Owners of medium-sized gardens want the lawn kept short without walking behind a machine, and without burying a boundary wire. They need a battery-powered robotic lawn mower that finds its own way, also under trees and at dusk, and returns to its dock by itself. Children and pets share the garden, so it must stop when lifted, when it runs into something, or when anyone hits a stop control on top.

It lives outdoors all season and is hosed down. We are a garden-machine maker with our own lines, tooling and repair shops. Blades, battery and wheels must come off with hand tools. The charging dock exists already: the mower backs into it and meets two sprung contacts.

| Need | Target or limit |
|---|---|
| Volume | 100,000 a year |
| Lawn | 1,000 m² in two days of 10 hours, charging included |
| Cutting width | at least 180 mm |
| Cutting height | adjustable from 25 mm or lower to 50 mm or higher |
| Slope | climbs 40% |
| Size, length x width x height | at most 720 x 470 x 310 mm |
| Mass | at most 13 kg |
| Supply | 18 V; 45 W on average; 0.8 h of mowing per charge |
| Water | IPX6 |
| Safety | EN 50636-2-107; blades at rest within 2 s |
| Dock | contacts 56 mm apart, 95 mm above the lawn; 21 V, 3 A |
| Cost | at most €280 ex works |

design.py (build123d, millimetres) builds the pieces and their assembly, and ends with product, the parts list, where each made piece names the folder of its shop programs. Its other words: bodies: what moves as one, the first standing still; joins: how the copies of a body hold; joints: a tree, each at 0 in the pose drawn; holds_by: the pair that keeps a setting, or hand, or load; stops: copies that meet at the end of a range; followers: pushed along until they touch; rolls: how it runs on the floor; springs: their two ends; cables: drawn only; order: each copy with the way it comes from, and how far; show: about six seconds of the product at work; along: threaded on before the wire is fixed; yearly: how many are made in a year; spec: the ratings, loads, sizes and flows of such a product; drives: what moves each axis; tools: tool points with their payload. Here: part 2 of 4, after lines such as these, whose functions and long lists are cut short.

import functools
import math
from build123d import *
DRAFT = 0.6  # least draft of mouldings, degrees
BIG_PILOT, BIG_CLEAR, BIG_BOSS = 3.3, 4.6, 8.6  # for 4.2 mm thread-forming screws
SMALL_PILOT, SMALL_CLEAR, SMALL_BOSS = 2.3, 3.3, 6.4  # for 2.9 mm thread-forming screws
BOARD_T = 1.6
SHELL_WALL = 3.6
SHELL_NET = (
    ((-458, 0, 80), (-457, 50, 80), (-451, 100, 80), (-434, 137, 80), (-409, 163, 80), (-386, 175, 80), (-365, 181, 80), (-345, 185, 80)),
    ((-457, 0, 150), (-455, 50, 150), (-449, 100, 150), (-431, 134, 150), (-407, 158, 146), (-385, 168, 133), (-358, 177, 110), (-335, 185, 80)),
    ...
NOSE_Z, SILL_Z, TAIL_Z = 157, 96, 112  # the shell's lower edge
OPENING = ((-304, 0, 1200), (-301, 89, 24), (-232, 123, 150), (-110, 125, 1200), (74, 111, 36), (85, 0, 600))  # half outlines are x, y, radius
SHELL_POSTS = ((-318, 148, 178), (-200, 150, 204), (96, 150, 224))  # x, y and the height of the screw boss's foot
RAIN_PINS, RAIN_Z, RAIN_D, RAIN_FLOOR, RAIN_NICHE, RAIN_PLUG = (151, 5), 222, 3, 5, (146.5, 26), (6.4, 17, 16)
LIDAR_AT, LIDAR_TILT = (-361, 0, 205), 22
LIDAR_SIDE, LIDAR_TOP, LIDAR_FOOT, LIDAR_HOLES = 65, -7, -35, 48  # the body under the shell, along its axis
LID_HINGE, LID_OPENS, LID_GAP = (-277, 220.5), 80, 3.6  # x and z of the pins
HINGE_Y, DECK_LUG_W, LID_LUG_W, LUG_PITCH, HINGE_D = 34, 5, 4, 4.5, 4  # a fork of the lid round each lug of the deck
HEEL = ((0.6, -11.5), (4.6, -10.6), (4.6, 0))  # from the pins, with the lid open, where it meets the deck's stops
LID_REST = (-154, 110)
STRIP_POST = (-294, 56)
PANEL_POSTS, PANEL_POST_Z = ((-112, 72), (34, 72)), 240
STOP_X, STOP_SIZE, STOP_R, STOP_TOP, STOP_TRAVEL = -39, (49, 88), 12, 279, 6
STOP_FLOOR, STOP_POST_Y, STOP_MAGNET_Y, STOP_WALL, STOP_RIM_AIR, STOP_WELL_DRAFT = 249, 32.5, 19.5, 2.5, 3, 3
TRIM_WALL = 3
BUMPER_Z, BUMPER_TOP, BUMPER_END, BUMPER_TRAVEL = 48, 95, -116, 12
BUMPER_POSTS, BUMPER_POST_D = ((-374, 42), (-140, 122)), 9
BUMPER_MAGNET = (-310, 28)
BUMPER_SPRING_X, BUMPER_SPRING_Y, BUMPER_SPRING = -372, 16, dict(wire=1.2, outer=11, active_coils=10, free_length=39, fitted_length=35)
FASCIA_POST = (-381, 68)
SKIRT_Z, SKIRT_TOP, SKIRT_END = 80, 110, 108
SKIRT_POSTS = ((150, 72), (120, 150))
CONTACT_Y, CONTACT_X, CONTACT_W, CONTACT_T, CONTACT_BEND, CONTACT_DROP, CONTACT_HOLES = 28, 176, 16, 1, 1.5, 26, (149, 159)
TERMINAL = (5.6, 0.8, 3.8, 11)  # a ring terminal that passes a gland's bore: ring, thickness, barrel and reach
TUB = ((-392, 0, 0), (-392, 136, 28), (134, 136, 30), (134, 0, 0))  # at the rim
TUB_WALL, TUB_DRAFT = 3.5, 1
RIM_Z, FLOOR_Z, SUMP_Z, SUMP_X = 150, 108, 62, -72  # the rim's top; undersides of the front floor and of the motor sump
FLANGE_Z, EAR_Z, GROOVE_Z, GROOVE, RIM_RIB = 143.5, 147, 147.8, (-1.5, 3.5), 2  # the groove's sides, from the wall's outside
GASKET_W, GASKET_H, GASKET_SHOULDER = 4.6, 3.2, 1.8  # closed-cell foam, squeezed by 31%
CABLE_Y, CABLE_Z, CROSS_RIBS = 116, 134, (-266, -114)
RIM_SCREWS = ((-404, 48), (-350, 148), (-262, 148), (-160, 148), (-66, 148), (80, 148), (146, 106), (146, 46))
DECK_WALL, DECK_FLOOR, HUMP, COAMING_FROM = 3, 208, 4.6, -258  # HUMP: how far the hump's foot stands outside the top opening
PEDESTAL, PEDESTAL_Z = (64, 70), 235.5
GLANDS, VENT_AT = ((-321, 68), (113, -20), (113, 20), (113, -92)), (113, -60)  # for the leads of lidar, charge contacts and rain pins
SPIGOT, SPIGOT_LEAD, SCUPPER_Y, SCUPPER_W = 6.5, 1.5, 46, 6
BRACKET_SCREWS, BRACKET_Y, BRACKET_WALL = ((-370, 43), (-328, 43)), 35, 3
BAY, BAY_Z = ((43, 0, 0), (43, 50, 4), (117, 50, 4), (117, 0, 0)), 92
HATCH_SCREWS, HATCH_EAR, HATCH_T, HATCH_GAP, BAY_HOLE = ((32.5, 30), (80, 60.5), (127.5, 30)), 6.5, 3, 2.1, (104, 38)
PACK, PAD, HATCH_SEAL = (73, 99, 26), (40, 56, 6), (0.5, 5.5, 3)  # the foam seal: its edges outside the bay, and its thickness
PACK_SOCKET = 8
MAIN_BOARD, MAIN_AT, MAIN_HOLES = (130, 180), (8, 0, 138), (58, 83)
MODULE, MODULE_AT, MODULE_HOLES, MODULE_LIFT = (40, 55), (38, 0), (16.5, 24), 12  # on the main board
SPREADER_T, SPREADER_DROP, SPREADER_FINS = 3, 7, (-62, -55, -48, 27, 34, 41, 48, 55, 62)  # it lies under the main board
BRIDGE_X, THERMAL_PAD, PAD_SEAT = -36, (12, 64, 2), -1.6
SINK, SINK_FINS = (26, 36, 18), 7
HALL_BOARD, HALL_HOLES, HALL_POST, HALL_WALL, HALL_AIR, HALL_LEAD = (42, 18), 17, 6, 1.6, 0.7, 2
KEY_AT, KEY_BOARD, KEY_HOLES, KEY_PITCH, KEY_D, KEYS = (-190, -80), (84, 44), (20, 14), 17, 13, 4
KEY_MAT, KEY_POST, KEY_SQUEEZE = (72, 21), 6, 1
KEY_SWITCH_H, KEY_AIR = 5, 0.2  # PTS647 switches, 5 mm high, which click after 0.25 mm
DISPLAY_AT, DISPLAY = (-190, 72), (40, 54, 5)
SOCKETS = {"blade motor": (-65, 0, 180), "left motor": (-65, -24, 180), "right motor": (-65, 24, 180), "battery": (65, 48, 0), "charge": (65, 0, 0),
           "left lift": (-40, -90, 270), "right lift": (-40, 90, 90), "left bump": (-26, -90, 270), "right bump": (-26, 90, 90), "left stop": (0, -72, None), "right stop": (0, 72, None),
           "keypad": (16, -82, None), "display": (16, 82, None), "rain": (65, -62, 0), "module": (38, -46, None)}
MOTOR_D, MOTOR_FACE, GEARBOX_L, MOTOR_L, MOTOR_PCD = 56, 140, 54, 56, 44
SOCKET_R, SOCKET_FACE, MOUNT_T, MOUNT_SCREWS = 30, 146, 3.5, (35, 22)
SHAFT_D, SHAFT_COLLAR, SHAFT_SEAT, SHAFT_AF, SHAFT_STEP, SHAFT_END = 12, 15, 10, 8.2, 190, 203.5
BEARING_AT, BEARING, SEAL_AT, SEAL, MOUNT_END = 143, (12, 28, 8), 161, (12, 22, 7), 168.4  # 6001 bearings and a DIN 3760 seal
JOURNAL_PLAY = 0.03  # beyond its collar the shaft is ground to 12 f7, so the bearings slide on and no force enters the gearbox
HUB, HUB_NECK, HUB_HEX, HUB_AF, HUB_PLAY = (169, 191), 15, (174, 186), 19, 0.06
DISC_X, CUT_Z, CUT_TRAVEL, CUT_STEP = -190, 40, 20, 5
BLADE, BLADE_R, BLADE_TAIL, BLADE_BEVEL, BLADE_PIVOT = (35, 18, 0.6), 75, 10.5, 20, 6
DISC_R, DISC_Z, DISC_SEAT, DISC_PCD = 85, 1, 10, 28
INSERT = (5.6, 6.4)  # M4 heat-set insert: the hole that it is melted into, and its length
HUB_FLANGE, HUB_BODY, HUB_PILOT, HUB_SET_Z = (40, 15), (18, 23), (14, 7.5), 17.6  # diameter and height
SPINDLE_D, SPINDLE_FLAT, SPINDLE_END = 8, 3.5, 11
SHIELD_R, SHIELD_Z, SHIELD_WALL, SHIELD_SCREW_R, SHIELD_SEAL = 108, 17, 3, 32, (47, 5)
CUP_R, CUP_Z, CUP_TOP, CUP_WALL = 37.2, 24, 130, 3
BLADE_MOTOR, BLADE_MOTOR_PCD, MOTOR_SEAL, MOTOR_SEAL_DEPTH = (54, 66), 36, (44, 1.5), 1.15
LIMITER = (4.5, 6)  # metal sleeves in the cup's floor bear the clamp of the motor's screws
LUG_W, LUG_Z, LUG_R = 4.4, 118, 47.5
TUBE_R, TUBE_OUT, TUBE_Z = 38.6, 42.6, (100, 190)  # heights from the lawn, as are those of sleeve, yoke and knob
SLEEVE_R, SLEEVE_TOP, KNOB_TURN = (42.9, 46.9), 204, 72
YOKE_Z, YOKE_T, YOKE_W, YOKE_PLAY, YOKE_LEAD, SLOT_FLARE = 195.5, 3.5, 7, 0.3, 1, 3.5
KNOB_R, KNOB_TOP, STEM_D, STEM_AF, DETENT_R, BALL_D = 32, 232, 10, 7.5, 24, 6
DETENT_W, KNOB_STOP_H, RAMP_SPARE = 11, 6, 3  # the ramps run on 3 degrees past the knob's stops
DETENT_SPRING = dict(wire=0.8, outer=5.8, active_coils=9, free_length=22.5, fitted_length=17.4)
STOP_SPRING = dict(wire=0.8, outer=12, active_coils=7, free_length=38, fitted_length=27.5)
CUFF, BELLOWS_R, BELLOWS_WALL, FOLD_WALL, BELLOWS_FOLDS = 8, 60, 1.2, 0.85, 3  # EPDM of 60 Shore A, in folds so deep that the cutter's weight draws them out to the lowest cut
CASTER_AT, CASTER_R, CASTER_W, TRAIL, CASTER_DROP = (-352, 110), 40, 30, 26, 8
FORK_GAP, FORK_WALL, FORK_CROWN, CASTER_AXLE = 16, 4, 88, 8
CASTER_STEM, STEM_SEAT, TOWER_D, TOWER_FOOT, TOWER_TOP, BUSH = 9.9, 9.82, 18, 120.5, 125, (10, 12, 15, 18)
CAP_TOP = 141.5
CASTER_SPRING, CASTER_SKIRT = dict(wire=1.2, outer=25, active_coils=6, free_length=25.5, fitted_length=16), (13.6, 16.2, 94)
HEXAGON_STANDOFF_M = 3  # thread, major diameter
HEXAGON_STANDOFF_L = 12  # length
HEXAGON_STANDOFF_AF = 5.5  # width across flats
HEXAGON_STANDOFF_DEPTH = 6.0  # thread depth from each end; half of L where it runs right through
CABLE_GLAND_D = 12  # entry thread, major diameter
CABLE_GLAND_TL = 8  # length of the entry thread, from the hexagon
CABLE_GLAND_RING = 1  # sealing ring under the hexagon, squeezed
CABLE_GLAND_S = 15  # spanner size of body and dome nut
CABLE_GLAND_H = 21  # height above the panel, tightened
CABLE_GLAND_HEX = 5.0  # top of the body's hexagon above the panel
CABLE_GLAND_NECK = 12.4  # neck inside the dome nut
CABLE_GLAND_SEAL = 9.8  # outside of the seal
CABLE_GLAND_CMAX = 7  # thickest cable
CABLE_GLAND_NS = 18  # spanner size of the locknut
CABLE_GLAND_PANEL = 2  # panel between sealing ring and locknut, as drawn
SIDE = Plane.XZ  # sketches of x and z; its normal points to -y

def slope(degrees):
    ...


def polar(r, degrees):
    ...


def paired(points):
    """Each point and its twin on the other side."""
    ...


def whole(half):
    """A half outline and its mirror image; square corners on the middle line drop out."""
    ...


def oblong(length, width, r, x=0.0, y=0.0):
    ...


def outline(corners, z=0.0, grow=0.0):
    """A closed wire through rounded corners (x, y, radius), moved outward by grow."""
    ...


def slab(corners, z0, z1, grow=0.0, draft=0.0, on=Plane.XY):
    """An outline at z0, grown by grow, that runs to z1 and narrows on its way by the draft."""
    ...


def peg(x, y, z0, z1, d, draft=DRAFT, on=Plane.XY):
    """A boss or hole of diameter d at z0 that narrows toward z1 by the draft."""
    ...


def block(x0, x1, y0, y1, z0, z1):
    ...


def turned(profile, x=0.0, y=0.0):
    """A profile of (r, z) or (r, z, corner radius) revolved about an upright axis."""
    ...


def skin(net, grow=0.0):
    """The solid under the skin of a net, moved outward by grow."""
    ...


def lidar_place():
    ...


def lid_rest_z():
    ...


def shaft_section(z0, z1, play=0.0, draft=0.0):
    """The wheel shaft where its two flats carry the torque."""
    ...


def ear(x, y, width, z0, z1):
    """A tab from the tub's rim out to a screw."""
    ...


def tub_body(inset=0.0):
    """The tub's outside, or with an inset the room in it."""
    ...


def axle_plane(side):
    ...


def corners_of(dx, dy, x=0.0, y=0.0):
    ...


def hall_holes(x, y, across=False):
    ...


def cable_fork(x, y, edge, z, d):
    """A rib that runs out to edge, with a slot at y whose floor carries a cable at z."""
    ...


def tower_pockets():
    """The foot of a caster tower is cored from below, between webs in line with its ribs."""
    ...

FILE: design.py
def make_tub():
    floor, sump, wall_y, post_top = FLOOR_Z + TUB_WALL, SUMP_Z + TUB_WALL, TUB[1][1] - 2.5, MAIN_AT[2] - SPREADER_DROP
    board_posts, casters, post_foot = corners_of(*MAIN_HOLES, *MAIN_AT[:2]), paired([CASTER_AT]), BUMPER_TOP - TRIM_WALL - 0.4
    cap_posts, hall_posts = ([p for at in paired([place]) for p in hall_holes(*at, across)] for place, across in ((CASTER_AT, False), ((BUMPER_MAGNET[0] - HALL_LEAD, BUMPER_MAGNET[1]), True)))
    channels = [oblong(BUMPER_TRAVEL + 11, 11, 5, x + BUMPER_TRAVEL / 2, y) for x, y in paired([BUMPER_MAGNET])]
    with BuildPart() as tub:
        add([tub_body(), slab(whole(TUB), FLANGE_Z, RIM_Z, GROOVE[1] + RIM_RIB, DRAFT)])
        add([tub_body(TUB_WALL), slab(whole(TUB), GROOVE_Z, RIM_Z, GROOVE[1]) - slab(whole(TUB), GROOVE_Z, RIM_Z, GROOVE[0])], mode=Mode.SUBTRACT)
        # ears for the deck's screws and the rear skirt's posts
        add([ear(x, y, BIG_BOSS + 1, FLANGE_Z, EAR_Z) for x, y in paired(RIM_SCREWS + SKIRT_POSTS)])
        add([peg(x, y, FLANGE_Z, z, BIG_BOSS) for x, y in paired(RIM_SCREWS) for z in (RIM_Z, RIM_Z - 14)] + [peg(x, y, FLANGE_Z, SKIRT_TOP, BIG_BOSS + 0.6) for x, y in paired(SKIRT_POSTS)])
        # sockets of the drive units
        add([peg(x, y, wall_y, SOCKET_FACE, d, on=axle_plane(side)) for side in (1, -1) for x, y, d in [(0, 0, 2 * SOCKET_R + 8.6), *((*p, BIG_BOSS + 0.2) for p in corners_of(*MOUNT_SCREWS))]])
        # battery bay, board towers, guide tube, caster towers, ribs and posts
        add([slab(whole(BAY), sump, BAY_Z + TUB_WALL, TUB_WALL, DRAFT), *(peg(x, y, sump, SUMP_Z + 15, BIG_BOSS) for x, y in paired(HATCH_SCREWS))])
        add([peg(x, y, sump, post_top - 10, 18, 1) for x, y in board_posts] + [peg(x, y, post_top - 10, post_top, SMALL_BOSS + 0.2) for x, y in board_posts])
        add([peg(DISC_X, 0, floor, TUBE_Z[1], 2 * TUBE_OUT), turned([(0, TUBE_Z[0]), (TUBE_OUT - 1.4, TUBE_Z[0]), (TUBE_OUT - 0.68, TUBE_Z[0] + 1.2), (TUBE_OUT - 0.6, FLOOR_Z), (0, FLOOR_Z)], DISC_X)])
        add([peg(x, y, floor, TOWER_TOP, TOWER_D) for x, y in casters] + [peg(x, y, floor, CAP_TOP - 3, SMALL_BOSS + 0.6) for x, y in cap_posts] + [peg(x, y, floor, floor + HALL_POST, SMALL_BOSS) for x, y in hall_posts])
        add([peg(x, y, floor, TOWER_FOOT, TOWER_D + 11) for x, y in casters] + [slab(channel, floor, floor + HALL_POST, 2.4, DRAFT) for channel in channels])
        add([(Pos(x, y) * Rot(Z=a) * slab(oblong(96, 2.8, 0), floor, TOWER_FOOT, draft=DRAFT)) & tub_body(2) for x, y in casters for a in range(0, 180, 45)])
        add([cable_fork(x, side * CABLE_Y, side * wall_y, CABLE_Z, 3.2) for x in CROSS_RIBS for side in (1, -1)] + [cable_fork(CROSS_RIBS[0], GLANDS[0][1], GLANDS[0][1] + 9, CABLE_Z, 4.5)])
        ribs = [oblong(SUMP_X - TUB[0][0] - 2, 2.6, 0, (SUMP_X + TUB[0][0]) / 2, y) for y in (-60, 60)] + [oblong(2.6, 2 * wall_y, 0, x) for x in CROSS_RIBS]
        add([slab(rib, floor, floor + 8, draft=DRAFT) for rib in ribs])
        # under the floor: posts of bumper and fascia, the casters' skirts and the springs' seats
        add([peg(x, y, post_foot, FLOOR_Z, BUMPER_POST_D - 0.1, -DRAFT) for x, y in paired(BUMPER_POSTS)] + [peg(x, y, FLOOR_Z, SILL_Z + TRIM_WALL, BIG_BOSS) for x, y in paired([FASCIA_POST])])
        add([slab(oblong(*size, 0, x, y), FLOOR_Z, BUMPER_TOP + 0.3, draft=DRAFT) for x, y in paired(BUMPER_POSTS) for size in ((2.6, 19), (19, 2.6))])
        add([peg(x, y, FLOOR_Z, CASTER_SKIRT[2], 2 * CASTER_SKIRT[1]) - peg(x, y, FLOOR_Z, CASTER_SKIRT[2], 2 * CASTER_SKIRT[0], -DRAFT) for x, y in casters])
        seat = BUMPER_SPRING_X + BUMPER_SPRING["fitted_length"]
        add([slab(oblong(long, wide, 0, seat + long / 2, y), FLOOR_Z, BUMPER_TOP + 1, draft=DRAFT) for y in (BUMPER_SPRING_Y, -BUMPER_SPRING_Y) for long, wide in ((3, 10.6), (12, 2.6))])
        # hollows and holes
        add([at * pocket for at in (Pos(x, y) for x, y in casters) for pocket in tower_pockets()] + [peg(x, y, FLOOR_Z, FLOOR_Z + 1, BUSH[1] + 0.9, 30) for x, y in casters], mode=Mode.SUBTRACT)
        add([slab(whole(BAY), SUMP_Z, BAY_Z, draft=DRAFT), *(peg(x, y, SUMP_Z, post_top - 13, 11.6, 1) for x, y in board_posts), *(peg(x, y, FLOOR_Z, TOWER_TOP, BUSH[1] - 0.06, 0) for x, y in casters),
             *(slab(channel, FLOOR_Z, floor + HALL_POST - HALL_WALL, draft=DRAFT) for channel in channels),
             peg(DISC_X, 0, TUBE_Z[0], TUBE_Z[1], 2 * TUBE_R, -DRAFT), *(peg(0, 0, SOCKET_FACE, wall_y - 8, 2 * SOCKET_R + 0.3, on=axle_plane(side)) for side in (1, -1))], mode=Mode.SUBTRACT)
        add([peg(*BAY_HOLE, BAY_Z, BAY_Z + TUB_WALL, 17, 0), slab(oblong(2 * TUBE_OUT + 4, LUG_W + 0.5, 0, DISC_X), CUT_Z - CUT_TRAVEL + LUG_Z - 1, TUBE_Z[1], draft=-DRAFT),
             *(peg(0, 0, SOCKET_FACE, SOCKET_FACE - 1.5, 2 * SOCKET_R + 5.4, 0, on=axle_plane(side)) for side in (1, -1))], mode=Mode.SUBTRACT)
        big = [(paired(RIM_SCREWS), RIM_Z, RIM_Z - 11.5), (paired(SKIRT_POSTS), SKIRT_TOP, FLANGE_Z), (paired(HATCH_SCREWS), SUMP_Z, SUMP_Z + 12.5),
               (paired(BUMPER_POSTS), post_foot, FLOOR_Z), (paired([FASCIA_POST]), SILL_Z + TRIM_WALL, FLOOR_Z + 1.8)]
        small = [(board_posts, post_top, post_top - 10), (cap_posts, CAP_TOP - 3, floor + 2), (hall_posts, floor + HALL_POST, floor - 1)]
        add([peg(x, y, z0, z1, d) for holes, d in ((big, BIG_PILOT), (small, SMALL_PILOT)) for places, z0, z1 in holes for x, y in places]
            + [peg(*p, SOCKET_FACE, SOCKET_FACE - 11, BIG_PILOT, on=axle_plane(side)) for side in (1, -1) for p in corners_of(*MOUNT_SCREWS)], mode=Mode.SUBTRACT)
    return tub.part


def make_gasket():
    middle = sum(GROOVE) / 2
    with BuildPart() as gasket:
        for side, mode in ((1, Mode.ADD), (-1, Mode.SUBTRACT)):  # upright in the groove, crowned above it
            flank = middle + side * GASKET_W / 2
            add([slab(whole(TUB), 0, GASKET_SHOULDER, flank), slab(whole(TUB), GASKET_SHOULDER, GASKET_H, flank, side * 38)], mode=mode)
    return gasket.part


def key_places():
    return [((k - (KEYS - 1) / 2) * KEY_PITCH, 0) for k in range(KEYS)]


def tower_web(x, y, top):
    """A web from the hump's wall out to one of the shell's towers."""
    root = outline(whole(OPENING), grow=2).closest_points(Vector(x, y))[0]
    reach = Vector(x, y) - root
    return Plane(root, x_dir=reach) * slab(oblong(reach.length, 3, 0, reach.length / 2), RIM_Z + DECK_WALL, top - 2, draft=DRAFT)


def knob_stop(side):
    """The block that the knob's detent housing meets at one end of its turn."""
    return Pos(DISC_X) * Rot(Z=-side * KNOB_TURN) * slab(oblong(6.4, 4, 0, 0.8 - DETENT_R, side * (DETENT_W / 2 + 2)), DECK_FLOOR, DECK_FLOOR + KNOB_STOP_H, draft=DRAFT)


def knob_clicks():
    """The knob's angle at each cutting height."""
    return [k * KNOB_TURN * CUT_STEP / CUT_TRAVEL for k in range(-CUT_TRAVEL // CUT_STEP, CUT_TRAVEL // CUT_STEP + 1)]


def make_deck():
    top, ceiling, stop_ceiling = RIM_Z + DECK_WALL, DECK_FLOOR - DECK_WALL, PEDESTAL_Z - DECK_WALL
    towers = [(x, y, RIM_Z, z) for x, y, z in paired(SHELL_POSTS)] + [(x, y, ceiling, PANEL_POST_Z) for x, y in paired(PANEL_POSTS)]
    rests, (hinge_x, hinge_z) = [(x, y, ceiling, lid_rest_z()) for x, y in paired([LID_REST])], LID_HINGE
    key_posts, stop_posts = corners_of(*KEY_HOLES, *KEY_AT), [p for at in paired([(STOP_X, STOP_MAGNET_Y)]) for p in hall_holes(*at)]
    with BuildPart() as deck:
        # the hump, whose wall runs on up to the shell as a coaming round the controls
        add(slab(whole(OPENING), top, 275, HUMP, 1))
        add([slab(whole(OPENING), DECK_FLOOR, 280, 0, -DRAFT), slab([(-330, DECK_FLOOR), (COAMING_FROM - 4, DECK_FLOOR), (COAMING_FROM + 12, 280), (-330, 280)], -150, 150, on=SIDE)], mode=Mode.SUBTRACT)
        add([slab(oblong(30, SCUPPER_W, 0, OPENING[-1][0], y), DECK_FLOOR, 280, draft=-DRAFT) for y in (SCUPPER_Y, -SCUPPER_Y)], mode=Mode.SUBTRACT)  # water leaves at the rear too
        add(skin(SHELL_NET, -SHELL_WALL - 0.6), mode=Mode.INTERSECT)
        add([slab(whole(TUB), RIM_Z, top, GROOVE[1] + RIM_RIB, DRAFT), *(ear(x, y, 12, RIM_Z, top) for x, y in paired(RIM_SCREWS)), *(ear(x, y, 19, RIM_Z, top) for x, y, _ in paired(SHELL_POSTS))])
        add([peg(x, y, z1, z0 + DECK_WALL, 14.6, -DRAFT) for x, y, z0, z1 in towers] + [peg(x, y, z1, DECK_FLOOR, 11, -DRAFT) for x, y, _, z1 in rests]
            + [slab(oblong(*PEDESTAL, 6, STOP_X), DECK_FLOOR, PEDESTAL_Z, draft=1), slab(oblong(DISPLAY[0] + 4.6, DISPLAY[1] + 4.6, 4, *DISPLAY_AT), DECK_FLOOR, DECK_FLOOR + 2)])
        add([tower_web(*post) for post in paired(SHELL_POSTS)] + [knob_stop(side) for side in (1, -1)])
        spigot = [outline(whole(TUB), RIM_Z - depth, -TUB_WALL - inset) for depth, inset in ((0, 0.4), (SPIGOT - SPIGOT_LEAD, 0.55), (SPIGOT, 1.4))]  # it locates the deck before the yoke seats
        add(Solid.make_loft(spigot, ruled=True) - slab(whole(TUB), RIM_Z, RIM_Z - SPIGOT, -TUB_WALL - 3, -DRAFT))
        lug = [(hinge_x - 8, DECK_FLOOR), (hinge_x + 8, DECK_FLOOR), (hinge_x + 3.6, hinge_z + 4.4, 4), (hinge_x - 4.3, hinge_z + 4.4, 4.2), (hinge_x - 4.5, hinge_z - 6.5)]
        add([slab(lug, -60, 60, on=SIDE) & slab(oblong(40, DECK_LUG_W, 0, hinge_x, y), DECK_FLOOR, 230, draft=DRAFT) for y in (HINGE_Y, -HINGE_Y)])
        add([slab(oblong(3.6, 2 * LUG_PITCH + LID_LUG_W + 1, 0, hinge_x + HEEL[1][0] + 1.8, y), DECK_FLOOR, hinge_z - 8, draft=DRAFT) for y in (HINGE_Y, -HINGE_Y)])  # the lid's stops
        add(slab(whole(OPENING), RIM_Z, ceiling, HUMP - DECK_WALL, 1), mode=Mode.SUBTRACT)
        add([peg(x, y, z1 - DECK_WALL, z0, 9, -DRAFT) for x, y, z0, z1 in towers] + [peg(x, y, z1 - DECK_WALL, z0, 5.4, -DRAFT) for x, y, z0, z1 in rests]
            + [slab(oblong(*PEDESTAL, 6, STOP_X), ceiling, stop_ceiling, -DECK_WALL, 1), slab(oblong(DISPLAY[0] + 0.6, DISPLAY[1] + 0.6, 2, *DISPLAY_AT), DECK_FLOOR, DECK_FLOOR + 2)], mode=Mode.SUBTRACT)
        # the knob's bearing, and bosses
        add([peg(DISC_X, 0, ceiling, YOKE_Z + YOKE_T + 0.3, STEM_D + 7), *(peg(x, y, RIM_Z, RIM_Z - 10, BIG_BOSS) for x, y in paired(BRACKET_SCREWS)),
             *(peg(x, y, ceiling, ceiling - KEY_POST, SMALL_BOSS) for x, y in key_posts),
             *(peg(x, y, PEDESTAL_Z, stop_ceiling + 8.8, SMALL_BOSS) for x, y in stop_posts)])
        through = [(paired(RIM_SCREWS), RIM_Z, BIG_CLEAR), ([*GLANDS, VENT_AT], RIM_Z, CABLE_GLAND_D + 0.2), (paired([STRIP_POST]), ceiling, SMALL_CLEAR), ([DISPLAY_AT], ceiling, 7),
                   ([(KEY_AT[0] + x, KEY_AT[1]) for x, _ in key_places()], ceiling, KEY_D + 0.6), *(([(x, y)], z - DECK_WALL, BIG_CLEAR) for x, y, _, z in towers)]
        add([peg(x, y, z, z + DECK_WALL, d, 0) for places, z, d in through for x, y in places]
            + [turned([(0, YOKE_Z), (STEM_D / 2 + 0.15, YOKE_Z), (STEM_D / 2 + 0.15, DECK_FLOOR - 2.6), (STEM_D / 2 + 1.6, DECK_FLOOR - 2.6), (STEM_D / 2 + 1.6, DECK_FLOOR), (0, DECK_FLOOR)], DISC_X)]
            + [peg(x, y, RIM_Z, top - CABLE_GLAND_PANEL, CABLE_GLAND_NS + 5, 5) for x, y in GLANDS]
            + [peg(x, y, top, top - 11, BIG_PILOT) for x, y in paired(BRACKET_SCREWS)] + [peg(x, y, ceiling - KEY_POST, ceiling + 1, SMALL_PILOT) for x, y in key_posts]
            + [peg(x, y, PEDESTAL_Z, stop_ceiling + HALL_WALL, 13, 0) for x, y in paired([(STOP_X, STOP_MAGNET_Y)])]
            + [peg(x, y, stop_ceiling, stop_ceiling + 7, SMALL_PILOT) for x, y in stop_posts] + [peg(*LID_HINGE, -60, 60, HINGE_D - 0.06, 0, on=SIDE)]
            # a dimple for the ball and a tick for the pointer at each cutting height
            + [Pos(DISC_X) * Rot(Z=a) * shape for a in knob_clicks() for shape in (peg(-DETENT_R, 0, DECK_FLOOR, DECK_FLOOR - 1.6, 5.4, 45), block(KNOB_R + 2, KNOB_R + 8, -0.6, 0.6, DECK_FLOOR - 0.5, DECK_FLOOR))], mode=Mode.SUBTRACT)
    return deck.part


def make_battery_hatch():
    with BuildPart() as hatch:
        add(slab(whole(BAY), 0, HATCH_T, 7))
        with BuildSketch():
            with Locations(*paired(HATCH_SCREWS)):
                Circle(HATCH_EAR)
        extrude(amount=HATCH_T)
        add([peg(x, y, HATCH_T, HATCH_T + HATCH_GAP, 9, 0) for x, y in paired(HATCH_SCREWS)])  # lands that set the seal's squeeze
        add([slab(oblong(PACK[0] - 1, 2.4, 0, bay_x(), y), HATCH_T, HATCH_T + HATCH_GAP) for y in (-28, 0, 28)])
        for inner, outer, high in ((-2, 0, HATCH_GAP), (HATCH_SEAL[1] + 0.3, 7, HATCH_GAP - 0.3)):  # the seal lies between two rims
            add(slab(whole(BAY), HATCH_T, HATCH_T + high, outer) - slab(whole(BAY), HATCH_T, HATCH_T + high, inner))
        with Locations(*paired(HATCH_SCREWS)):
            Hole(BIG_CLEAR / 2)
    return hatch.part


def bay_x():
    return (BAY[1][0] + BAY[2][0]) / 2


def make_hatch_seal():
    with BuildPart() as seal:
        add(slab(whole(BAY), 0, HATCH_SEAL[2], HATCH_SEAL[1]))
        add(slab(whole(BAY), 0, HATCH_SEAL[2], HATCH_SEAL[0]), mode=Mode.SUBTRACT)
    return seal.part


def make_battery_pad():
    with BuildPart() as pad:
        with BuildSketch():
            RectangleRounded(*PAD[:2], 4)
        extrude(amount=PAD[2])
    return pad.part


def over_lidar(level):
    return lidar_place() * block(-120, 120, -60, 60, level, 100)


def bracket_arch():
    return slab(oblong(140, 2 * (BRACKET_Y - BRACKET_WALL), 0, LIDAR_AT[0]), RIM_Z + DECK_WALL, 200, draft=2.5) - over_lidar(LIDAR_FOOT - BRACKET_WALL)


def make_lidar_bracket():
    foot, (front, rear) = RIM_Z + DECK_WALL, (BRACKET_SCREWS[0][0] - 8, BRACKET_SCREWS[1][0] + 9)
    with BuildPart() as bracket:
        add(slab(oblong(rear - front, 2 * BRACKET_Y, 1.5, (front + rear) / 2), foot, 200, draft=1.5))
        add([over_lidar(LIDAR_FOOT), bracket_arch()], mode=Mode.SUBTRACT)
        add([slab(oblong(13, 16, 3, x, y - math.copysign(1.5, y)), foot, foot + BRACKET_WALL, draft=3) for x, y in paired(BRACKET_SCREWS)])
        add([peg(x, y, foot, foot + BRACKET_WALL, BIG_CLEAR, -4) for x, y in paired(BRACKET_SCREWS)], mode=Mode.SUBTRACT)
        add([lidar_place() * peg(x, y, LIDAR_FOOT, LIDAR_FOOT - BRACKET_WALL, 3.4, 0) for x, y in corners_of(LIDAR_HOLES / 2, LIDAR_HOLES / 2)], mode=Mode.SUBTRACT)
    return bracket.part


def make_key_mat():
    sheet, plunger = KEY_POST + KEY_SQUEEZE, KEY_SQUEEZE + KEY_SWITCH_H + KEY_AIR
    rise = sheet + DECK_WALL + 3
    with BuildPart() as mat:
        with BuildSketch():
            RectangleRounded(*KEY_MAT, 4)
        extrude(amount=sheet)
        add([turned([(0, sheet - 1), (KEY_D / 2, sheet - 1), (KEY_D / 2 - 0.1, rise, 1.2), (0, rise)], x, y) for x, y in key_places()])
        # only the rim is squeezed between board and deck; each key hangs on a thin web and has a plunger over its switch
        add(slab(oblong(*KEY_MAT, 4), 0, sheet - 1, -2.2, 1), mode=Mode.SUBTRACT)
        add([turned([(0, sheet - 1), (4.6, sheet - 1), (4.5, rise - 2), (1.9, rise - 2), (1.7, plunger), (0, plunger)], x, y) for x, y in key_places()], mode=Mode.SUBTRACT)
    return mat.part


def make_charge_contact():
    """A strip that lies on the rear skirt and hangs down behind it, where the dock's springs meet it."""
    inner, start = CONTACT_X - CONTACT_T, CONTACT_HOLES[0] - 5
    with BuildPart() as contact:
        add(slab([(start, 0), (inner, 0, CONTACT_BEND), (inner, -CONTACT_DROP), (CONTACT_X, -CONTACT_DROP), (CONTACT_X, CONTACT_T, CONTACT_BEND + CONTACT_T), (start, CONTACT_T)], -CONTACT_W / 2, CONTACT_W / 2, on=SIDE))
        with Locations([(x, 0) for x in CONTACT_HOLES]):
            Hole(SMALL_CLEAR / 2)
    return contact.part


def headed(d, length, head_d, head_h, groove=None):
    """A pin that stands on z = 0 with its head below; groove is its diameter, start and width."""
    neck = [(d / 2, groove[1]), (groove[0] / 2, groove[1]), (groove[0] / 2, groove[1] + groove[2]), (d / 2, groove[1] + groove[2])] if groove else []
    return [(0, -head_h), (head_d / 2 - 0.4, -head_h), (head_d / 2, 0.4 - head_h), (head_d / 2, 0), (d / 2, 0), *neck, (d / 2, length - 0.5), (d / 2 - 0.4, length), (0, length)]


RAIN_PIN, HINGE_PIN = (RAIN_D, 13, 6.6, 1.2), (HINGE_D, 14, 6.4, 1.2)


def make_hinge_pin():
    with BuildPart() as pin:
        add(turned(headed(*HINGE_PIN)))
    return pin.part


def make_rain_pin():
    with BuildPart() as pin:
        add(turned(headed(*RAIN_PIN)))
    return pin.part


def bare_board(size, holes, pegs=()):
    with BuildPart() as board:
        with BuildSketch():
            RectangleRounded(*size, 3)
            for places, d in ((holes, 3.2), (pegs, 3)):
                if places:
                    with Locations(*places):
                        Circle(d / 2, mode=Mode.SUBTRACT)
        extrude(amount=BOARD_T)
    return board.part


def make_main_board():
    pegs = [(x + 5.14, y + side * 2.35) for name, (x, y, _) in SOCKETS.items() if "motor" in name for side in (1, -1)]  # for Micro-Fit 3.0 sockets
    return bare_board(MAIN_BOARD, corners_of(*MAIN_HOLES) + corners_of(*MODULE_HOLES, *MODULE_AT), pegs)


def make_key_board():
    return bare_board(KEY_BOARD, corners_of(*KEY_HOLES))


def make_hall_board():
    return bare_board(HALL_BOARD, hall_holes(0, 0))


def make_heat_spreader():
    foot, top, rim = -SPREADER_DROP, SPREADER_T - SPREADER_DROP, PAD_SEAT / 2
    ridge = oblong(THERMAL_PAD[0] + 4.6, THERMAL_PAD[1] + 4.6, 4, BRIDGE_X)
    with BuildPart() as spreader:
        add([slab(oblong(*MAIN_BOARD, 6), foot, top, draft=3), slab(ridge, top, rim, draft=5), *(peg(x, y, top, 0, 7.6, 4) for x, y in corners_of(*MAIN_HOLES))])
        add([slab(ridge, foot, PAD_SEAT - SPREADER_T, -SPREADER_T, 6), slab(oblong(*THERMAL_PAD[:2], 2, BRIDGE_X), PAD_SEAT, rim, 0.2, -8),
             *(peg(x, y, 0, foot, 4.2, 3.5) for x, y in corners_of(*MAIN_HOLES))], mode=Mode.SUBTRACT)
        add([slab(oblong(3, 2 * MAIN_HOLES[1] - 24, 1.2, x), foot, foot - 12, draft=2.7) for x in SPREADER_FINS])
    return spreader.part


def make_thermal_pad():
    with BuildPart() as pad:
        with BuildSketch():
            RectangleRounded(*THERMAL_PAD[:2], 2)
        extrude(amount=THERMAL_PAD[2])
    return pad.part


def sink_section():
    """The heat sink's extruded section: a base with upright fins."""
    (width, _, high), fin, base = SINK, 1.4, 3
    pitch = (width - fin) / (SINK_FINS - 1)
    gaps = [p for k in range(SINK_FINS - 1) for x in [width / 2 - fin - k * pitch] for p in ((x, high), (x, base), (x - pitch + fin, base), (x - pitch + fin, high))]
    return [(-width / 2, 0), (width / 2, 0), (width / 2, high), *gaps, (-width / 2, high)]


def make_heat_sink():
    with BuildPart() as sink:
        with BuildSketch(Plane.XZ):
            Polygon(*sink_section(), align=None)
        extrude(amount=SINK[1] / 2, both=True)
    return sink.part


def mount_bore():
    """The seats of bearings and seal, one on each side of a web: radius and the height of the shoulder."""
    return (BEARING[1] / 2, BEARING_AT + 2 * BEARING[2]), (SEAL[1] / 2, SEAL_AT)


def make_motor_mount():
    inner, flange, ((bore, shoulder), (seat, lip)) = MOTOR_FACE + MOUNT_T, SOCKET_FACE + MOUNT_T, mount_bore()
    with BuildPart() as mount:
        add([slab(oblong(2 * MOUNT_SCREWS[0] + 12, 2 * MOUNT_SCREWS[1] + 12, 6), SOCKET_FACE, flange, draft=2.5), peg(0, 0, SOCKET_FACE, flange, 2 * SOCKET_R + 10, 2.5),
             peg(0, 0, SOCKET_FACE, MOTOR_FACE, 2 * SOCKET_R - 0.1, 2)])
        add(peg(0, 0, inner, flange, 2 * (SOCKET_R - MOUNT_T), -4), mode=Mode.SUBTRACT)
        add([peg(0, 0, inner, lip + 0.5, 2 * bore + 6.8, 1.5), peg(0, 0, lip + 0.5, MOUNT_END, 2 * seat + 6.6, 2)])
        add(turned([(0, MOTOR_FACE), (bore + 0.6, MOTOR_FACE), (bore, MOTOR_FACE + 1), (bore, shoulder), (seat - 1.5, shoulder), (seat - 1.7, lip), (seat, lip), (seat, MOUNT_END - 1),
                    (seat + 0.5, MOUNT_END), (0, MOUNT_END)]), mode=Mode.SUBTRACT)
        add([peg(x, y, SOCKET_FACE, flange, BIG_CLEAR, -3) for x, y in corners_of(*MOUNT_SCREWS)] + [peg(x, y, MOTOR_FACE, inner, 4.3, -3) for x, y in bolt_circle(MOTOR_PCD)], mode=Mode.SUBTRACT)
    return mount.part


def bolt_circle(d, count=4, start=45):
    return [polar(d / 2, start + k * 360 / count) for k in range(count)]


# ---------------------------------------------------------------- casters
def make_caster_fork():
    top, outside = FORK_CROWN + FORK_WALL, FORK_GAP + FORK_WALL
    profile = [(-16, top, 2), (22, top, 8), (TRAIL + 12, CASTER_R - 10, 10), (TRAIL - 9, CASTER_R - 10, 10), (-16, top - 10, 10)]
    with BuildPart() as fork:
        add([slab(profile, 0, side * outside, draft=DRAFT, on=SIDE) for side in (1, -1)])
        add(slab(oblong(100, 2 * FORK_GAP, 0, 10), FORK_CROWN, 20, draft=-DRAFT), mode=Mode.SUBTRACT)
        add(turned([(0, top - 1), (10.8, top - 1), (10.8, top + 1), (CASTER_STEM / 2 + 3.5, top + 6), (CASTER_STEM / 2 + 3.5, FLOOR_Z - 1), (0, FLOOR_Z - 1)]))
        add([peg(0, 0, FORK_CROWN, FLOOR_Z, STEM_SEAT, 0), peg(TRAIL, CASTER_R, -30, 30, CASTER_AXLE, 0, on=SIDE)], mode=Mode.SUBTRACT)
    return fork.part


def make_caster_wheel():
    bore, hub, edge = CASTER_AXLE / 2 + 0.05, FORK_GAP + 0.2, CASTER_W / 2
    half = [(bore + hub * slope(DRAFT), hub - 0.5), (bore + 0.7, hub), (bore + 3.4, hub), (bore + 3.6, 1.7), (CASTER_R - 4, 1.7), (CASTER_R - 3.8, edge), (CASTER_R - 1.2, edge, 1), (CASTER_R - 0.2, edge - 7, 20)]
    with BuildPart() as wheel:
        add(turned([*half, (CASTER_R, 0), *((r, -z, *rest) for r, z, *rest in half[::-1]), (bore, 0)]))
        add([Rot(Z=a) * slab(oblong(CASTER_R - 8, 2.2, 0, CASTER_R / 2 + 2), 0, side * (edge - 4), draft=DRAFT) for a in range(0, 360, 60) for side in (1, -1)])
    return wheel.part


CLIP_Z = TOWER_TOP + CASTER_DROP  # the clip lands on the tower when the caster drops
STEM_PIN = (CASTER_STEM, CLIP_Z + 3 - FORK_CROWN, 14, 3, (8, CLIP_Z - FORK_CROWN, 1.05))
AXLE_PIN = (CASTER_AXLE - 0.1, 2 * (FORK_GAP + FORK_WALL) + 3.5, 12, 2.5, (7, 2 * (FORK_GAP + FORK_WALL) + 0.2, 0.95))


def make_caster_stem():
    with BuildPart() as stem:
        add(turned(headed(*STEM_PIN)))
    return stem.part


def make_caster_axle():
    with BuildPart() as axle:
        add(turned(headed(*AXLE_PIN)))
    return axle.part


def make_caster_cap():
    rim = TOWER_FOOT + 1.5
    with BuildPart() as cap:
        add([peg(0, 0, CAP_TOP - 3, rim, TOWER_D + 6.6), slab([(-HALL_HOLES - 4.5, -4.5, 4), (0, -15, 13), (HALL_HOLES + 4.5, -4.5, 4), (HALL_HOLES + 4.5, 4.5, 4), (0, 15, 13), (-HALL_HOLES - 4.5, 4.5, 4)], CAP_TOP - 3, CAP_TOP)])
        add([peg(0, 0, rim, CAP_TOP - 2, TOWER_D + 1.2), *(peg(x, y, CAP_TOP - 3, CAP_TOP, SMALL_CLEAR, 0) for x, y in hall_holes(0, 0))], mode=Mode.SUBTRACT)
    return cap.part


# ---------------------------------------------------------------- cutter and its height setting
def make_blade():
    length, width, thick = BLADE
    bevel = thick / slope(BLADE_BEVEL)
    with BuildPart() as blade:
        with BuildSketch(Plane.YZ.offset(-BLADE_TAIL)):
            Polygon((-width / 2, 0), (width / 2, 0), (width / 2 - bevel, thick), (bevel - width / 2, thick), align=None)
        extrude(amount=length)
        Hole(BLADE_PIVOT / 2 + 0.15)
    return blade.part

def make_blade_disc():
    wall, pivots = 3, bolt_circle(2 * BLADE_R, 3, 0)
    with BuildPart() as disc:
        add(turned([(HUB_PILOT[0] / 2 + 0.05, DISC_SEAT - wall), (31, DISC_SEAT - wall, 10), (50, DISC_Z, 13), (DISC_R, DISC_Z), (DISC_R - 0.1, DISC_Z + wall + 2), (DISC_R - 2.2, DISC_Z + wall + 2),
                    (DISC_R - 2.3, DISC_Z + wall), (50.5, DISC_Z + wall, 10), (31.5, DISC_SEAT, 13), (HUB_PILOT[0] / 2 + 0.05, DISC_SEAT)]))
        add([peg(x, y, DISC_Z + wall, DISC_Z + 9.5, 11.6) for x, y in pivots])
        add([peg(x, y, DISC_Z, DISC_Z + 7.5, INSERT[0], 0) for x, y in pivots] + [peg(x, y, DISC_SEAT - wall, DISC_SEAT, 4.4, 0) for x, y in bolt_circle(DISC_PCD, 3, 60)], mode=Mode.SUBTRACT)
    return disc.part


def hub_profile():
    """The hub's outside, from the disc's pilot up."""
    (pilot, foot), (flange, back), (body, top), c = HUB_PILOT, HUB_FLANGE, HUB_BODY, 0.5
    return [(pilot / 2 - c, foot), (pilot / 2, foot + c), (pilot / 2, DISC_SEAT), (flange / 2 - c, DISC_SEAT), (flange / 2, DISC_SEAT + c), (flange / 2, back - c), (flange / 2 - c, back),
            (body / 2, back), (body / 2, top - c), (body / 2 - c, top)]


def make_disc_hub():
    bore, top = SPINDLE_D / 2 + 0.01, HUB_BODY[1]
    with BuildPart() as hub:
        add(turned([(2.25, HUB_PILOT[1]), *hub_profile(), (bore + 0.4, top), (bore, top - 0.4), (bore, SPINDLE_END), (2.25, SPINDLE_END)]))
        with PolarLocations(DISC_PCD / 2, 3, 60):
            Hole(2, 50)  # M4
        add(peg(0, HUB_SET_Z, 0, 12, 4, 0, on=Plane.YZ), mode=Mode.SUBTRACT)  # M4 set screw on the shaft's flat
    return hub.part


def make_shield():
    top, hole, collar = SHIELD_Z + SHIELD_WALL, HUB_FLANGE[0] / 2 + 1.5, TUBE_OUT - 0.6
    with BuildPart() as shield:
        add(turned([(hole, SHIELD_Z), (hole + 0.4, top + 3), (SHIELD_SEAL[0] / 2 - 0.1, top + 3), (SHIELD_SEAL[0] / 2, top),
                    (collar - 2.7, top), (collar - 2.6, top + CUFF), (collar - 0.8, top + CUFF), (collar - 0.1, top + CUFF - 1.2), (collar, top), (86, top, 24), (SHIELD_R - 1.5, 8, 5), (SHIELD_R, 2),
                    (SHIELD_R - 3, 2), (SHIELD_R - 4.2, 6.2, 2), (85.2, SHIELD_Z, 21)]))
        cup_seat = [(SMALL_BOSS / 2 + 0.1, top), (5.4, top), (5.3, top + 2.5), (4.3, top + 2.5), (SMALL_BOSS / 2 + 0.15, top + 1)]  # four seats locate and clock the shield on the cup's bosses
        add([turned(cup_seat, x, y) - peg(0, 0, top, top + 3, SHIELD_SEAL[0] + 2 * SHIELD_SEAL[1] + 3, -2) for x, y in bolt_circle(2 * SHIELD_SCREW_R, 4, 0)])
        with PolarLocations(SHIELD_SCREW_R, 4, 0):
            Hole(SMALL_CLEAR / 2, 50)
    return shield.part


def make_motor_cup():
    floor, foot, bosses = CUP_Z + CUP_WALL, SHIELD_Z + SHIELD_WALL, bolt_circle(2 * SHIELD_SCREW_R, 4, 0)
    widen, mouth = (CUP_TOP - LUG_Z - LUG_W / 2) * slope(DRAFT), TUBE_Z[0] - CUT_Z  # the ribs run straight where they pass the guide tube's mouth
    crest = [(CUP_R - 1, CUP_Z + 6), (TUBE_R - 0.15, mouth - CUT_TRAVEL), (TUBE_R - 0.15, mouth + CUT_TRAVEL), (TUBE_R + 0.35, CUP_TOP), (CUP_R - 1, CUP_TOP)]
    with BuildPart() as cup:
        add(peg(0, 0, CUP_Z, CUP_TOP, 2 * CUP_R, -DRAFT))
        add([Rot(Z=a) * (slab(crest, -3, 3, on=SIDE) & slab(oblong(90, 0.9, 0), CUP_Z, CUP_TOP, draft=-DRAFT)) for a in range(45, 360, 90)])  # guide ribs
        add(slab([(-LUG_W / 2 + 0.02, LUG_Z, LUG_W / 2 - 0.05), (LUG_W / 2 - 0.02, LUG_Z, LUG_W / 2 - 0.05), (LUG_W / 2 + widen, CUP_TOP), (-LUG_W / 2 - widen, CUP_TOP)], -LUG_R, LUG_R, on=Plane.YZ))
        add(peg(0, 0, floor, CUP_TOP, 2 * (CUP_R - CUP_WALL), -DRAFT), mode=Mode.SUBTRACT)
        add([peg(x, y, CUP_Z, foot, SMALL_BOSS) for x, y in bosses] + [Rot(Z=a) * slab(oblong(7, SMALL_BOSS, 1.5, SHIELD_SCREW_R + 0.4), floor, floor + 6, draft=DRAFT) for a in range(0, 360, 90)])
        add([peg(x, y, foot, floor + 4, SMALL_PILOT) for x, y in bosses] + [peg(x, y, CUP_Z, floor, d, 0) for x, y, d in [(0, 0, 22.2), *((*p, LIMITER[1] - 0.06) for p in bolt_circle(BLADE_MOTOR_PCD))]], mode=Mode.SUBTRACT)
        add(peg(0, 0, floor, floor - MOTOR_SEAL_DEPTH, MOTOR_SEAL[0] + 4.2, 0) - peg(0, 0, floor, floor - MOTOR_SEAL_DEPTH, MOTOR_SEAL[0], 0), mode=Mode.SUBTRACT)
    return cup.part


def ramp_cutter():
    """What is missing above one helical ramp, between its two end faces."""
    rise, roll = CUT_TRAVEL / KNOB_TURN, LUG_W / 2 - 0.05
    lift = roll * math.hypot(1, math.degrees(rise) / (SLEEVE_R[0] + 0.5)) - roll  # the lug's round foot touches a little uphill
    sections = [Rot(Z=a) * SIDE.location * outline([(40, z), (50, z), (50, 215), (40, 215)]) for a in range(-80, 81, 10) for z in [CUT_Z + LUG_Z - lift - rise * a]]
    room = Solid.make_loft(sections)
    for side in (1, -1):
        at = lambda z: side * (LUG_W / 2 + 0.02 + (z - CUT_Z - LUG_Z + side * CUT_TRAVEL - LUG_W / 2) * slope(DRAFT))
        room -= Rot(Z=side * (KNOB_TURN + RAMP_SPARE)) * slab([(at(120), 120), (side * 20, 120), (side * 20, 220), (at(220), 220)], 30, 60, on=Plane.YZ)
    return room


def make_cam_sleeve():
    foot = FLOOR_Z + TUB_WALL
    with BuildPart() as sleeve:
        add(peg(0, 0, foot, SLEEVE_TOP, 2 * SLEEVE_R[1]))
        add(peg(0, 0, foot, SLEEVE_TOP, 2 * SLEEVE_R[0], -DRAFT), mode=Mode.SUBTRACT)
        add([Rot(Z=a) * ramp_cutter() for a in (0, 180)], mode=Mode.SUBTRACT)
        flank = [((YOKE_W + YOKE_PLAY) / 2 + flare, z) for flare, z in ((0, YOKE_Z), (YOKE_T * slope(DRAFT), YOKE_Z + YOKE_T), (SLOT_FLARE, SLEEVE_TOP))]
        add(slab([*flank, *((-x, z) for x, z in flank[::-1])], -60, 60, on=SIDE), mode=Mode.SUBTRACT)
    return sleeve.part


def stem_section(z0, z1, play=0.0):
    return peg(0, 0, z0, z1, STEM_D + play, 0) & block(-(STEM_AF + play) / 2, (STEM_AF + play) / 2, -10, 10, z0, z1)


def make_yoke():
    arm, parting, top = oblong(YOKE_W, 2 * SLEEVE_R[1] + 3, 2), YOKE_Z + YOKE_LEAD, YOKE_Z + YOKE_T
    with BuildPart() as yoke:
        for end, draft in ((top, DRAFT), (YOKE_Z, 35)):  # the bevel below leads it into the sleeve's slots
            add([slab(arm, parting, end, draft=draft), peg(0, 0, parting, end, 22, draft)])
        add(stem_section(YOKE_Z, top), mode=Mode.SUBTRACT)
    return yoke.part


def make_height_knob():
    wall, foot, shoulder = 3, DECK_FLOOR, YOKE_Z + YOKE_T
    with BuildPart() as knob:
        add(turned([(KNOB_R - wall, foot), (KNOB_R, foot), (KNOB_R - 0.6, KNOB_TOP, 4), (0, KNOB_TOP), (0, KNOB_TOP - wall), (KNOB_R - wall - 0.5, KNOB_TOP - wall, 1)]))
        add([peg(*polar(KNOB_R + 2.6, a), foot + 3, KNOB_TOP + 1, 7, -1.5) for a in range(15, 360, 15)], mode=Mode.SUBTRACT)  # finger flutes
        add(slab([(14, -1.5), (KNOB_R - 5, -0.6), (KNOB_R - 5, 0.6), (14, 1.5)], KNOB_TOP, KNOB_TOP + 1))  # pointer
        add([peg(0, 0, shoulder, KNOB_TOP - wall, STEM_D - 0.1, -DRAFT), stem_section(YOKE_Z + 0.3, shoulder, -0.1)])
        ribs = ((2, 2 * KNOB_R - 4), foot + KNOB_STOP_H + 1), ((2, 2 * DETENT_R - 10), foot + 0.3), ((2 * DETENT_R - 10, 2), foot + 0.3)  # the low ones keep the O-ring in
        add([slab(oblong(*size, 0), KNOB_TOP - wall, z, draft=DRAFT) for size, z in ribs])
        add(slab(oblong(13, DETENT_W, 0, -DETENT_R), foot + 0.4, KNOB_TOP - wall, draft=-DRAFT) & peg(0, 0, foot, KNOB_TOP, 2 * KNOB_R - 4.6, 0))
        add([peg(0, 0, YOKE_Z, KNOB_TOP - wall, BIG_PILOT), peg(-DETENT_R, 0, foot, KNOB_TOP - wall, BALL_D + 0.4)], mode=Mode.SUBTRACT)
    return knob.part


def bellows_ends():
    return CUT_Z + SHIELD_Z + SHIELD_WALL, FLOOR_Z


def bellows_profile(out):
    """One side of the bellows' wall, from the shield's collar up to the tub's: inner for 0, outer for 1."""
    (z0, z1), cuff, flanks = bellows_ends(), TUBE_OUT - 0.8, 2 * BELLOWS_FOLDS
    start, step, shift = z0 + CUFF + 1, (z1 - z0 - 2 * CUFF - 2) / flanks, 3.2 * FOLD_WALL
    folds = [((BELLOWS_R - shift if k % 2 else cuff + 0.5) + out * shift, start + k * step, 0.5) for k in range(1, flanks)]
    r = cuff + out * BELLOWS_WALL
    return [(r, z0), (r, start - 0.7 * out), *folds, (r, start + flanks * step + 0.7 * out), (r, z1)]


def make_bellows():
    with BuildPart() as bellows:
        add(turned(bellows_profile(0) + bellows_profile(1)[::-1]))
    return bellows.part


def make_spring(spring):
    with BuildPart() as coil:
        with BuildSketch():
            Circle(spring["outer"] / 2)
            Circle(spring["outer"] / 2 - spring["wire"], mode=Mode.SUBTRACT)
        extrude(amount=spring["fitted_length"])
    return coil.part


def make_bumper_spring():
    return make_spring(BUMPER_SPRING)


def make_stop_spring():
    return make_spring(STOP_SPRING)


def make_caster_spring():
    return make_spring(CASTER_SPRING)


def make_detent_spring():
    return make_spring(DETENT_SPRING)


# ---------------------------------------------------------------- bought parts
def part_of(profile):
    with BuildPart() as part:
        add(turned(profile))
    return part.part


def make_ring(bore, outside, thick, z=0.0):
    return part_of([(bore / 2, z), (outside / 2, z), (outside / 2, z + thick), (bore / 2, z + thick)])


def make_tapping_screw(d, length):
    return part_of([(0, -length), (0.1 * d, -length), (d / 2, 0.8 * d - length), (d / 2, 0), (0.95 * d, 0), (0.95 * d, 0.48 * d), (0.62 * d, 0.83 * d), (0, 0.83 * d)])


def make_screw(d, length, head_d, head_h, top_d, socket):
    with BuildPart() as screw:
        add(turned([(0, -length), (0.39 * d, -length), (d / 2, 0.12 * d - length), (d / 2, 0), (head_d / 2, 0), (head_d / 2, head_h * top_d / head_d * 0.7), (top_d / 2, head_h), (0, head_h)]))
        with BuildSketch(Plane.XY.offset(head_h)):
            RegularPolygon(socket / 2, 6, major_radius=False)
        extrude(amount=-0.55 * head_h, mode=Mode.SUBTRACT)
    return screw.part


def make_set_screw(d, length):
    with BuildPart() as screw:
        add(turned([(0, -length), (0.39 * d, -length), (d / 2, 0.12 * d - length), (d / 2, 0), (0, 0)]))
        with BuildSketch():
            RegularPolygon(d / 4, 6, major_radius=False)
        extrude(amount=-d / 2, mode=Mode.SUBTRACT)
    return screw.part


def make_blade_screw():
    with BuildPart() as screw:
        add(turned([(0, -2.2), (3.5, -2.2), (5, -1), (5, 0), (BLADE_PIVOT / 2, 0), (BLADE_PIVOT / 2, DISC_Z), (2, DISC_Z), (2, DISC_Z + 5.2), (1.6, DISC_Z + 5.6), (0, DISC_Z + 5.6)]))
        with BuildSketch(Plane.XY.offset(-2.2)):
            RegularPolygon(1.25, 6, major_radius=False)
        extrude(amount=1.6, mode=Mode.SUBTRACT)
    return screw.part


def make_lock_nut():
    with BuildPart() as nut:
        with BuildSketch():
            RegularPolygon(6.5, 6, major_radius=False)
        extrude(amount=6.8)
        add(turned([(0, 6.8), (6.1, 6.8), (5.2, 9.2), (0, 9.2)]))
        Hole(4)
    return nut.part


def make_nut(d, across_flats, thick):
    with BuildPart() as nut:
        with BuildSketch():
            RegularPolygon(across_flats / 2, 6, major_radius=False)
        extrude(amount=thick)
        Hole(d / 2)
    return nut.part


def make_e_clip(groove, outside, thick):
    with BuildPart() as clip:
        with BuildSketch():
            Circle(outside / 2)
            Circle(groove / 2, mode=Mode.SUBTRACT)
            Polygon((0, -0.42 * groove), (outside, -0.42 * groove), (outside, 0.42 * groove), (0, 0.42 * groove), align=None, mode=Mode.SUBTRACT)
        extrude(amount=thick)
    return clip.part


def make_o_ring(bore, cord):
    with BuildPart() as ring:
        Torus((bore + cord) / 2, cord / 2)
    return ring.part


def make_ball():
    with BuildPart() as ball:
        Sphere(BALL_D / 2)
    return ball.part


def make_pin(d, length, lead):
    return part_of([(0, 0), (d / 2 - lead, 0), (d / 2, lead), (d / 2, length - lead), (d / 2 - lead, length), (0, length)])


def make_shaft_seal():
    r, h, w = SEAL[0] / 2, (SEAL[1] - SEAL[0]) / 2, SEAL[2]
    case = [(0.93, 0), (1, 0.1), (1, 0.9), (0.93, 1), (0.76, 1), (0.72, 0.95), (0.72, 0.28)]
    lips = [(0.3, 0.28), (0.25, 0.42), (0.36, 0.6), (0.36, 0.88), (0.3, 0.95), (0.23, 0.95), (0, 0.72), (0.205, 0.28), (0.21, 0.18), (0, 0.1), (0, 0.04), (0.22, 0)]
    return part_of([(r + a * h, b * w) for a, b in case] + [(r - JOURNAL_PLAY / 2 + a * w, b * w) for a, b in lips])


def make_bush():
    bore, outside, length, flange = BUSH
    return part_of([(bore / 2, 1), (flange / 2, 1), (flange / 2, 0), (outside / 2, 0), (outside / 2, 1.8 - length), (outside / 2 - 0.3, 1 - length), (bore / 2, 1 - length)])


def make_vent():
    return part_of([(0, 6), (8, 6, 2), (8, 0), (6, 0), (6, -10.3), (5.3, -11), (3, -11), (3, 2), (0, 2)])


def make_ring_terminal():
    ring, thick, barrel, reach = TERMINAL
    with BuildPart() as terminal:
        with BuildSketch():
            Circle(ring / 2)
            Rectangle(barrel - 0.8, reach - 4, align=(Align.CENTER, Align.MIN))
            Circle(SMALL_CLEAR / 2, mode=Mode.SUBTRACT)
        extrude(amount=thick)
        add(peg(0, barrel / 2 + 0.1, -reach + 6, -reach, barrel, 0, on=SIDE))
    return terminal.part


def make_rain_plug():
    with BuildPart() as plug:
        add(slab(oblong(*RAIN_PLUG[:2], 3), 0, -RAIN_PLUG[2]))
        add([peg(0, y, 0, RAIN_FLOOR - RAIN_PIN[1] - 0.5, RAIN_D, 0) for y in (RAIN_PINS[1], -RAIN_PINS[1])], mode=Mode.SUBTRACT)
    return plug.part


def make_drive_motor():
    back, boss = MOTOR_FACE - GEARBOX_L, BEARING[1] / 2 - 0.05
    with BuildPart() as motor:
        add(turned([(0, back - MOTOR_L), (MOTOR_D / 2 - 2, back - MOTOR_L, 3), (MOTOR_D / 2 - 2, back), (MOTOR_D / 2, back), (MOTOR_D / 2, MOTOR_FACE - 1), (MOTOR_D / 2 - 1, MOTOR_FACE), (boss, MOTOR_FACE),
                    (boss, BEARING_AT), (11, BEARING_AT), (11, MOTOR_FACE), (SHAFT_D / 2 + 0.05, MOTOR_FACE), (SHAFT_D / 2 + 0.05, MOTOR_FACE - 20), (0, MOTOR_FACE - 20)]))
        add([peg(x, y, MOTOR_FACE, MOTOR_FACE - 9, 4, 0) for x, y in bolt_circle(MOTOR_PCD)], mode=Mode.SUBTRACT)
    return motor.part


def make_drive_shaft():
    with BuildPart() as shaft:
        r, collar, journal = SHAFT_D / 2, SHAFT_COLLAR / 2, (SHAFT_D - JOURNAL_PLAY) / 2  # the bearings stop on a collar; a cone leads them and the seal's lip onto the shaft
        add(turned([(0, MOTOR_FACE - 19.9), (r, MOTOR_FACE - 19.9), (r, MOTOR_FACE + 0.5), (collar, MOTOR_FACE + 0.5), (collar, BEARING_AT), (journal, BEARING_AT), (journal, HUB[0] - 1.2), (r - 0.3, HUB[0]),
                    (4, HUB[0]), (4, SHAFT_END - 0.7), (3.3, SHAFT_END), (0, SHAFT_END)]))
        add(shaft_section(HUB[0], SHAFT_STEP) & turned([(0, HUB[0]), (r, HUB[0]), (r, SHAFT_STEP - 2.5), (SHAFT_AF / 2 + 0.1, SHAFT_STEP), (0, SHAFT_STEP)]))
    return shaft.part


def make_blade_motor():
    face, (d, length) = CUP_Z + CUP_WALL, BLADE_MOTOR
    with BuildPart() as motor:
        add(turned([(0, face + length), (d / 2, face + length, 3), (d / 2, face), (11, face), (11, face - 2.5), (SPINDLE_D / 2 + 0.05, face - 2.5), (SPINDLE_D / 2 + 0.05, face + length - 6), (0, face + length - 6)]))
        add([peg(x, y, face, face + 8, 4, 0) for x, y in bolt_circle(BLADE_MOTOR_PCD)], mode=Mode.SUBTRACT)
    return motor.part


def make_blade_shaft():
    with BuildPart() as shaft:
        add(peg(0, 0, SPINDLE_END, CUP_Z + CUP_WALL + BLADE_MOTOR[1] - 6.1, SPINDLE_D, 0))
        add([block(SPINDLE_FLAT, 6, -5, 5, SPINDLE_END, HUB_BODY[1]), peg(0, 0, SPINDLE_END, SPINDLE_END + 9, 4, 0)], mode=Mode.SUBTRACT)
    return shaft.part


def make_battery():
    """Five 18650 cells side by side in a holder, with the protection board and a keyed socket on top."""
    length, width, high = PACK
    with BuildPart() as pack:
        add([slab(oblong(length, width, 4), 0, 8), slab(oblong(length, width, 4), high - 6, high), *(block(x, x + 4, 4 - width / 2, width / 2 - 4, 0, high) for x in (-length / 2, length / 2 - 4))])
        add([peg(k * 18.6, 12, 2 - length / 2, length / 2 - 2, 18.2, 0, on=Plane.YZ) for k in range(-2, 3)] + [slab(oblong(7, 12, 1, BAY_HOLE[0] - bay_x(), BAY_HOLE[1]), high, high + PACK_SOCKET)])
    return pack.part


def make_mapping_module():
    with BuildPart() as module:
        add([bare_board(MODULE, corners_of(*MODULE_HOLES)), block(-9, 9, -9, 9, BOARD_T, BOARD_T + 2), block(-3, 3, 21, 26, BOARD_T, BOARD_T + 3), block(-6, 6, -26, -19, BOARD_T, BOARD_T + 4)])
    return module.part


def make_display():
    with BuildPart() as display:
        add(slab(oblong(*DISPLAY[:2], 2), 0, DISPLAY[2]))
        add(slab(oblong(DISPLAY[0] - 8, DISPLAY[1] - 8, 1), DISPLAY[2] - 0.3, DISPLAY[2]), mode=Mode.SUBTRACT)
    return display.part


def make_hexagon_standoff_standoff():
    up = (Align.CENTER, Align.CENTER, Align.MIN)
    with BuildPart() as standoff:
        Cylinder(0.59 * HEXAGON_STANDOFF_AF, HEXAGON_STANDOFF_L, align=up)
        chamfer(standoff.edges().filter_by(GeomType.CIRCLE), 0.08 * HEXAGON_STANDOFF_AF)  # turned ends, which cut the hexagon's corners
        with BuildSketch():
            RegularPolygon(HEXAGON_STANDOFF_AF / 2, 6, major_radius=False, rotation=30)
        extrude(amount=HEXAGON_STANDOFF_L, mode=Mode.INTERSECT)
        with Locations((0, 0, 0), (0, 0, HEXAGON_STANDOFF_L - HEXAGON_STANDOFF_DEPTH)):
            Cylinder(HEXAGON_STANDOFF_M / 2, HEXAGON_STANDOFF_DEPTH, align=up, mode=Mode.SUBTRACT)  # threads, at their major diameter
    return standoff.part


def cable_gland_helper(s, z, h):
    with BuildPart() as hexagon:
        with Locations((0, 0, z)):
            Cylinder(0.578 * s, h, align=(Align.CENTER, Align.CENTER, Align.MIN))
        chamfer(hexagon.faces().sort_by(Axis.Z)[-1].edges(), 0.05 * s)
        with BuildSketch(Plane.XY.offset(z)):
            RegularPolygon(s / 2, 6, major_radius=False)
        extrude(amount=h, mode=Mode.INTERSECT)
    return hexagon.part


def make_cable_gland_body():
    r, top, end = CABLE_GLAND_D / 2, 0.66 * CABLE_GLAND_H, CABLE_GLAND_RING - CABLE_GLAND_TL
    with BuildPart() as body:
        add(cable_gland_helper(CABLE_GLAND_S, CABLE_GLAND_RING, CABLE_GLAND_HEX - CABLE_GLAND_RING))
        with BuildSketch(Plane.XZ):  # entry thread below, neck for the dome nut above
            Polygon((0, end), (r - 0.7, end), (r, end + 0.7), (r, CABLE_GLAND_RING + 0.5), (CABLE_GLAND_NECK / 2, CABLE_GLAND_RING + 0.5), (CABLE_GLAND_NECK / 2, top), (0, top), align=None)
        revolve(axis=Axis.Z)
        with BuildSketch(Plane.XZ):  # cable bore, and the pocket of the seal
            Polygon((0, -CABLE_GLAND_TL - 1), (CABLE_GLAND_CMAX / 2 + 0.4, -CABLE_GLAND_TL - 1), (CABLE_GLAND_CMAX / 2 + 0.4, CABLE_GLAND_HEX), (CABLE_GLAND_SEAL / 2, CABLE_GLAND_HEX), (CABLE_GLAND_SEAL / 2, top + 1), (0, top + 1), align=None)
        revolve(axis=Axis.Z, mode=Mode.SUBTRACT)
    return body.part
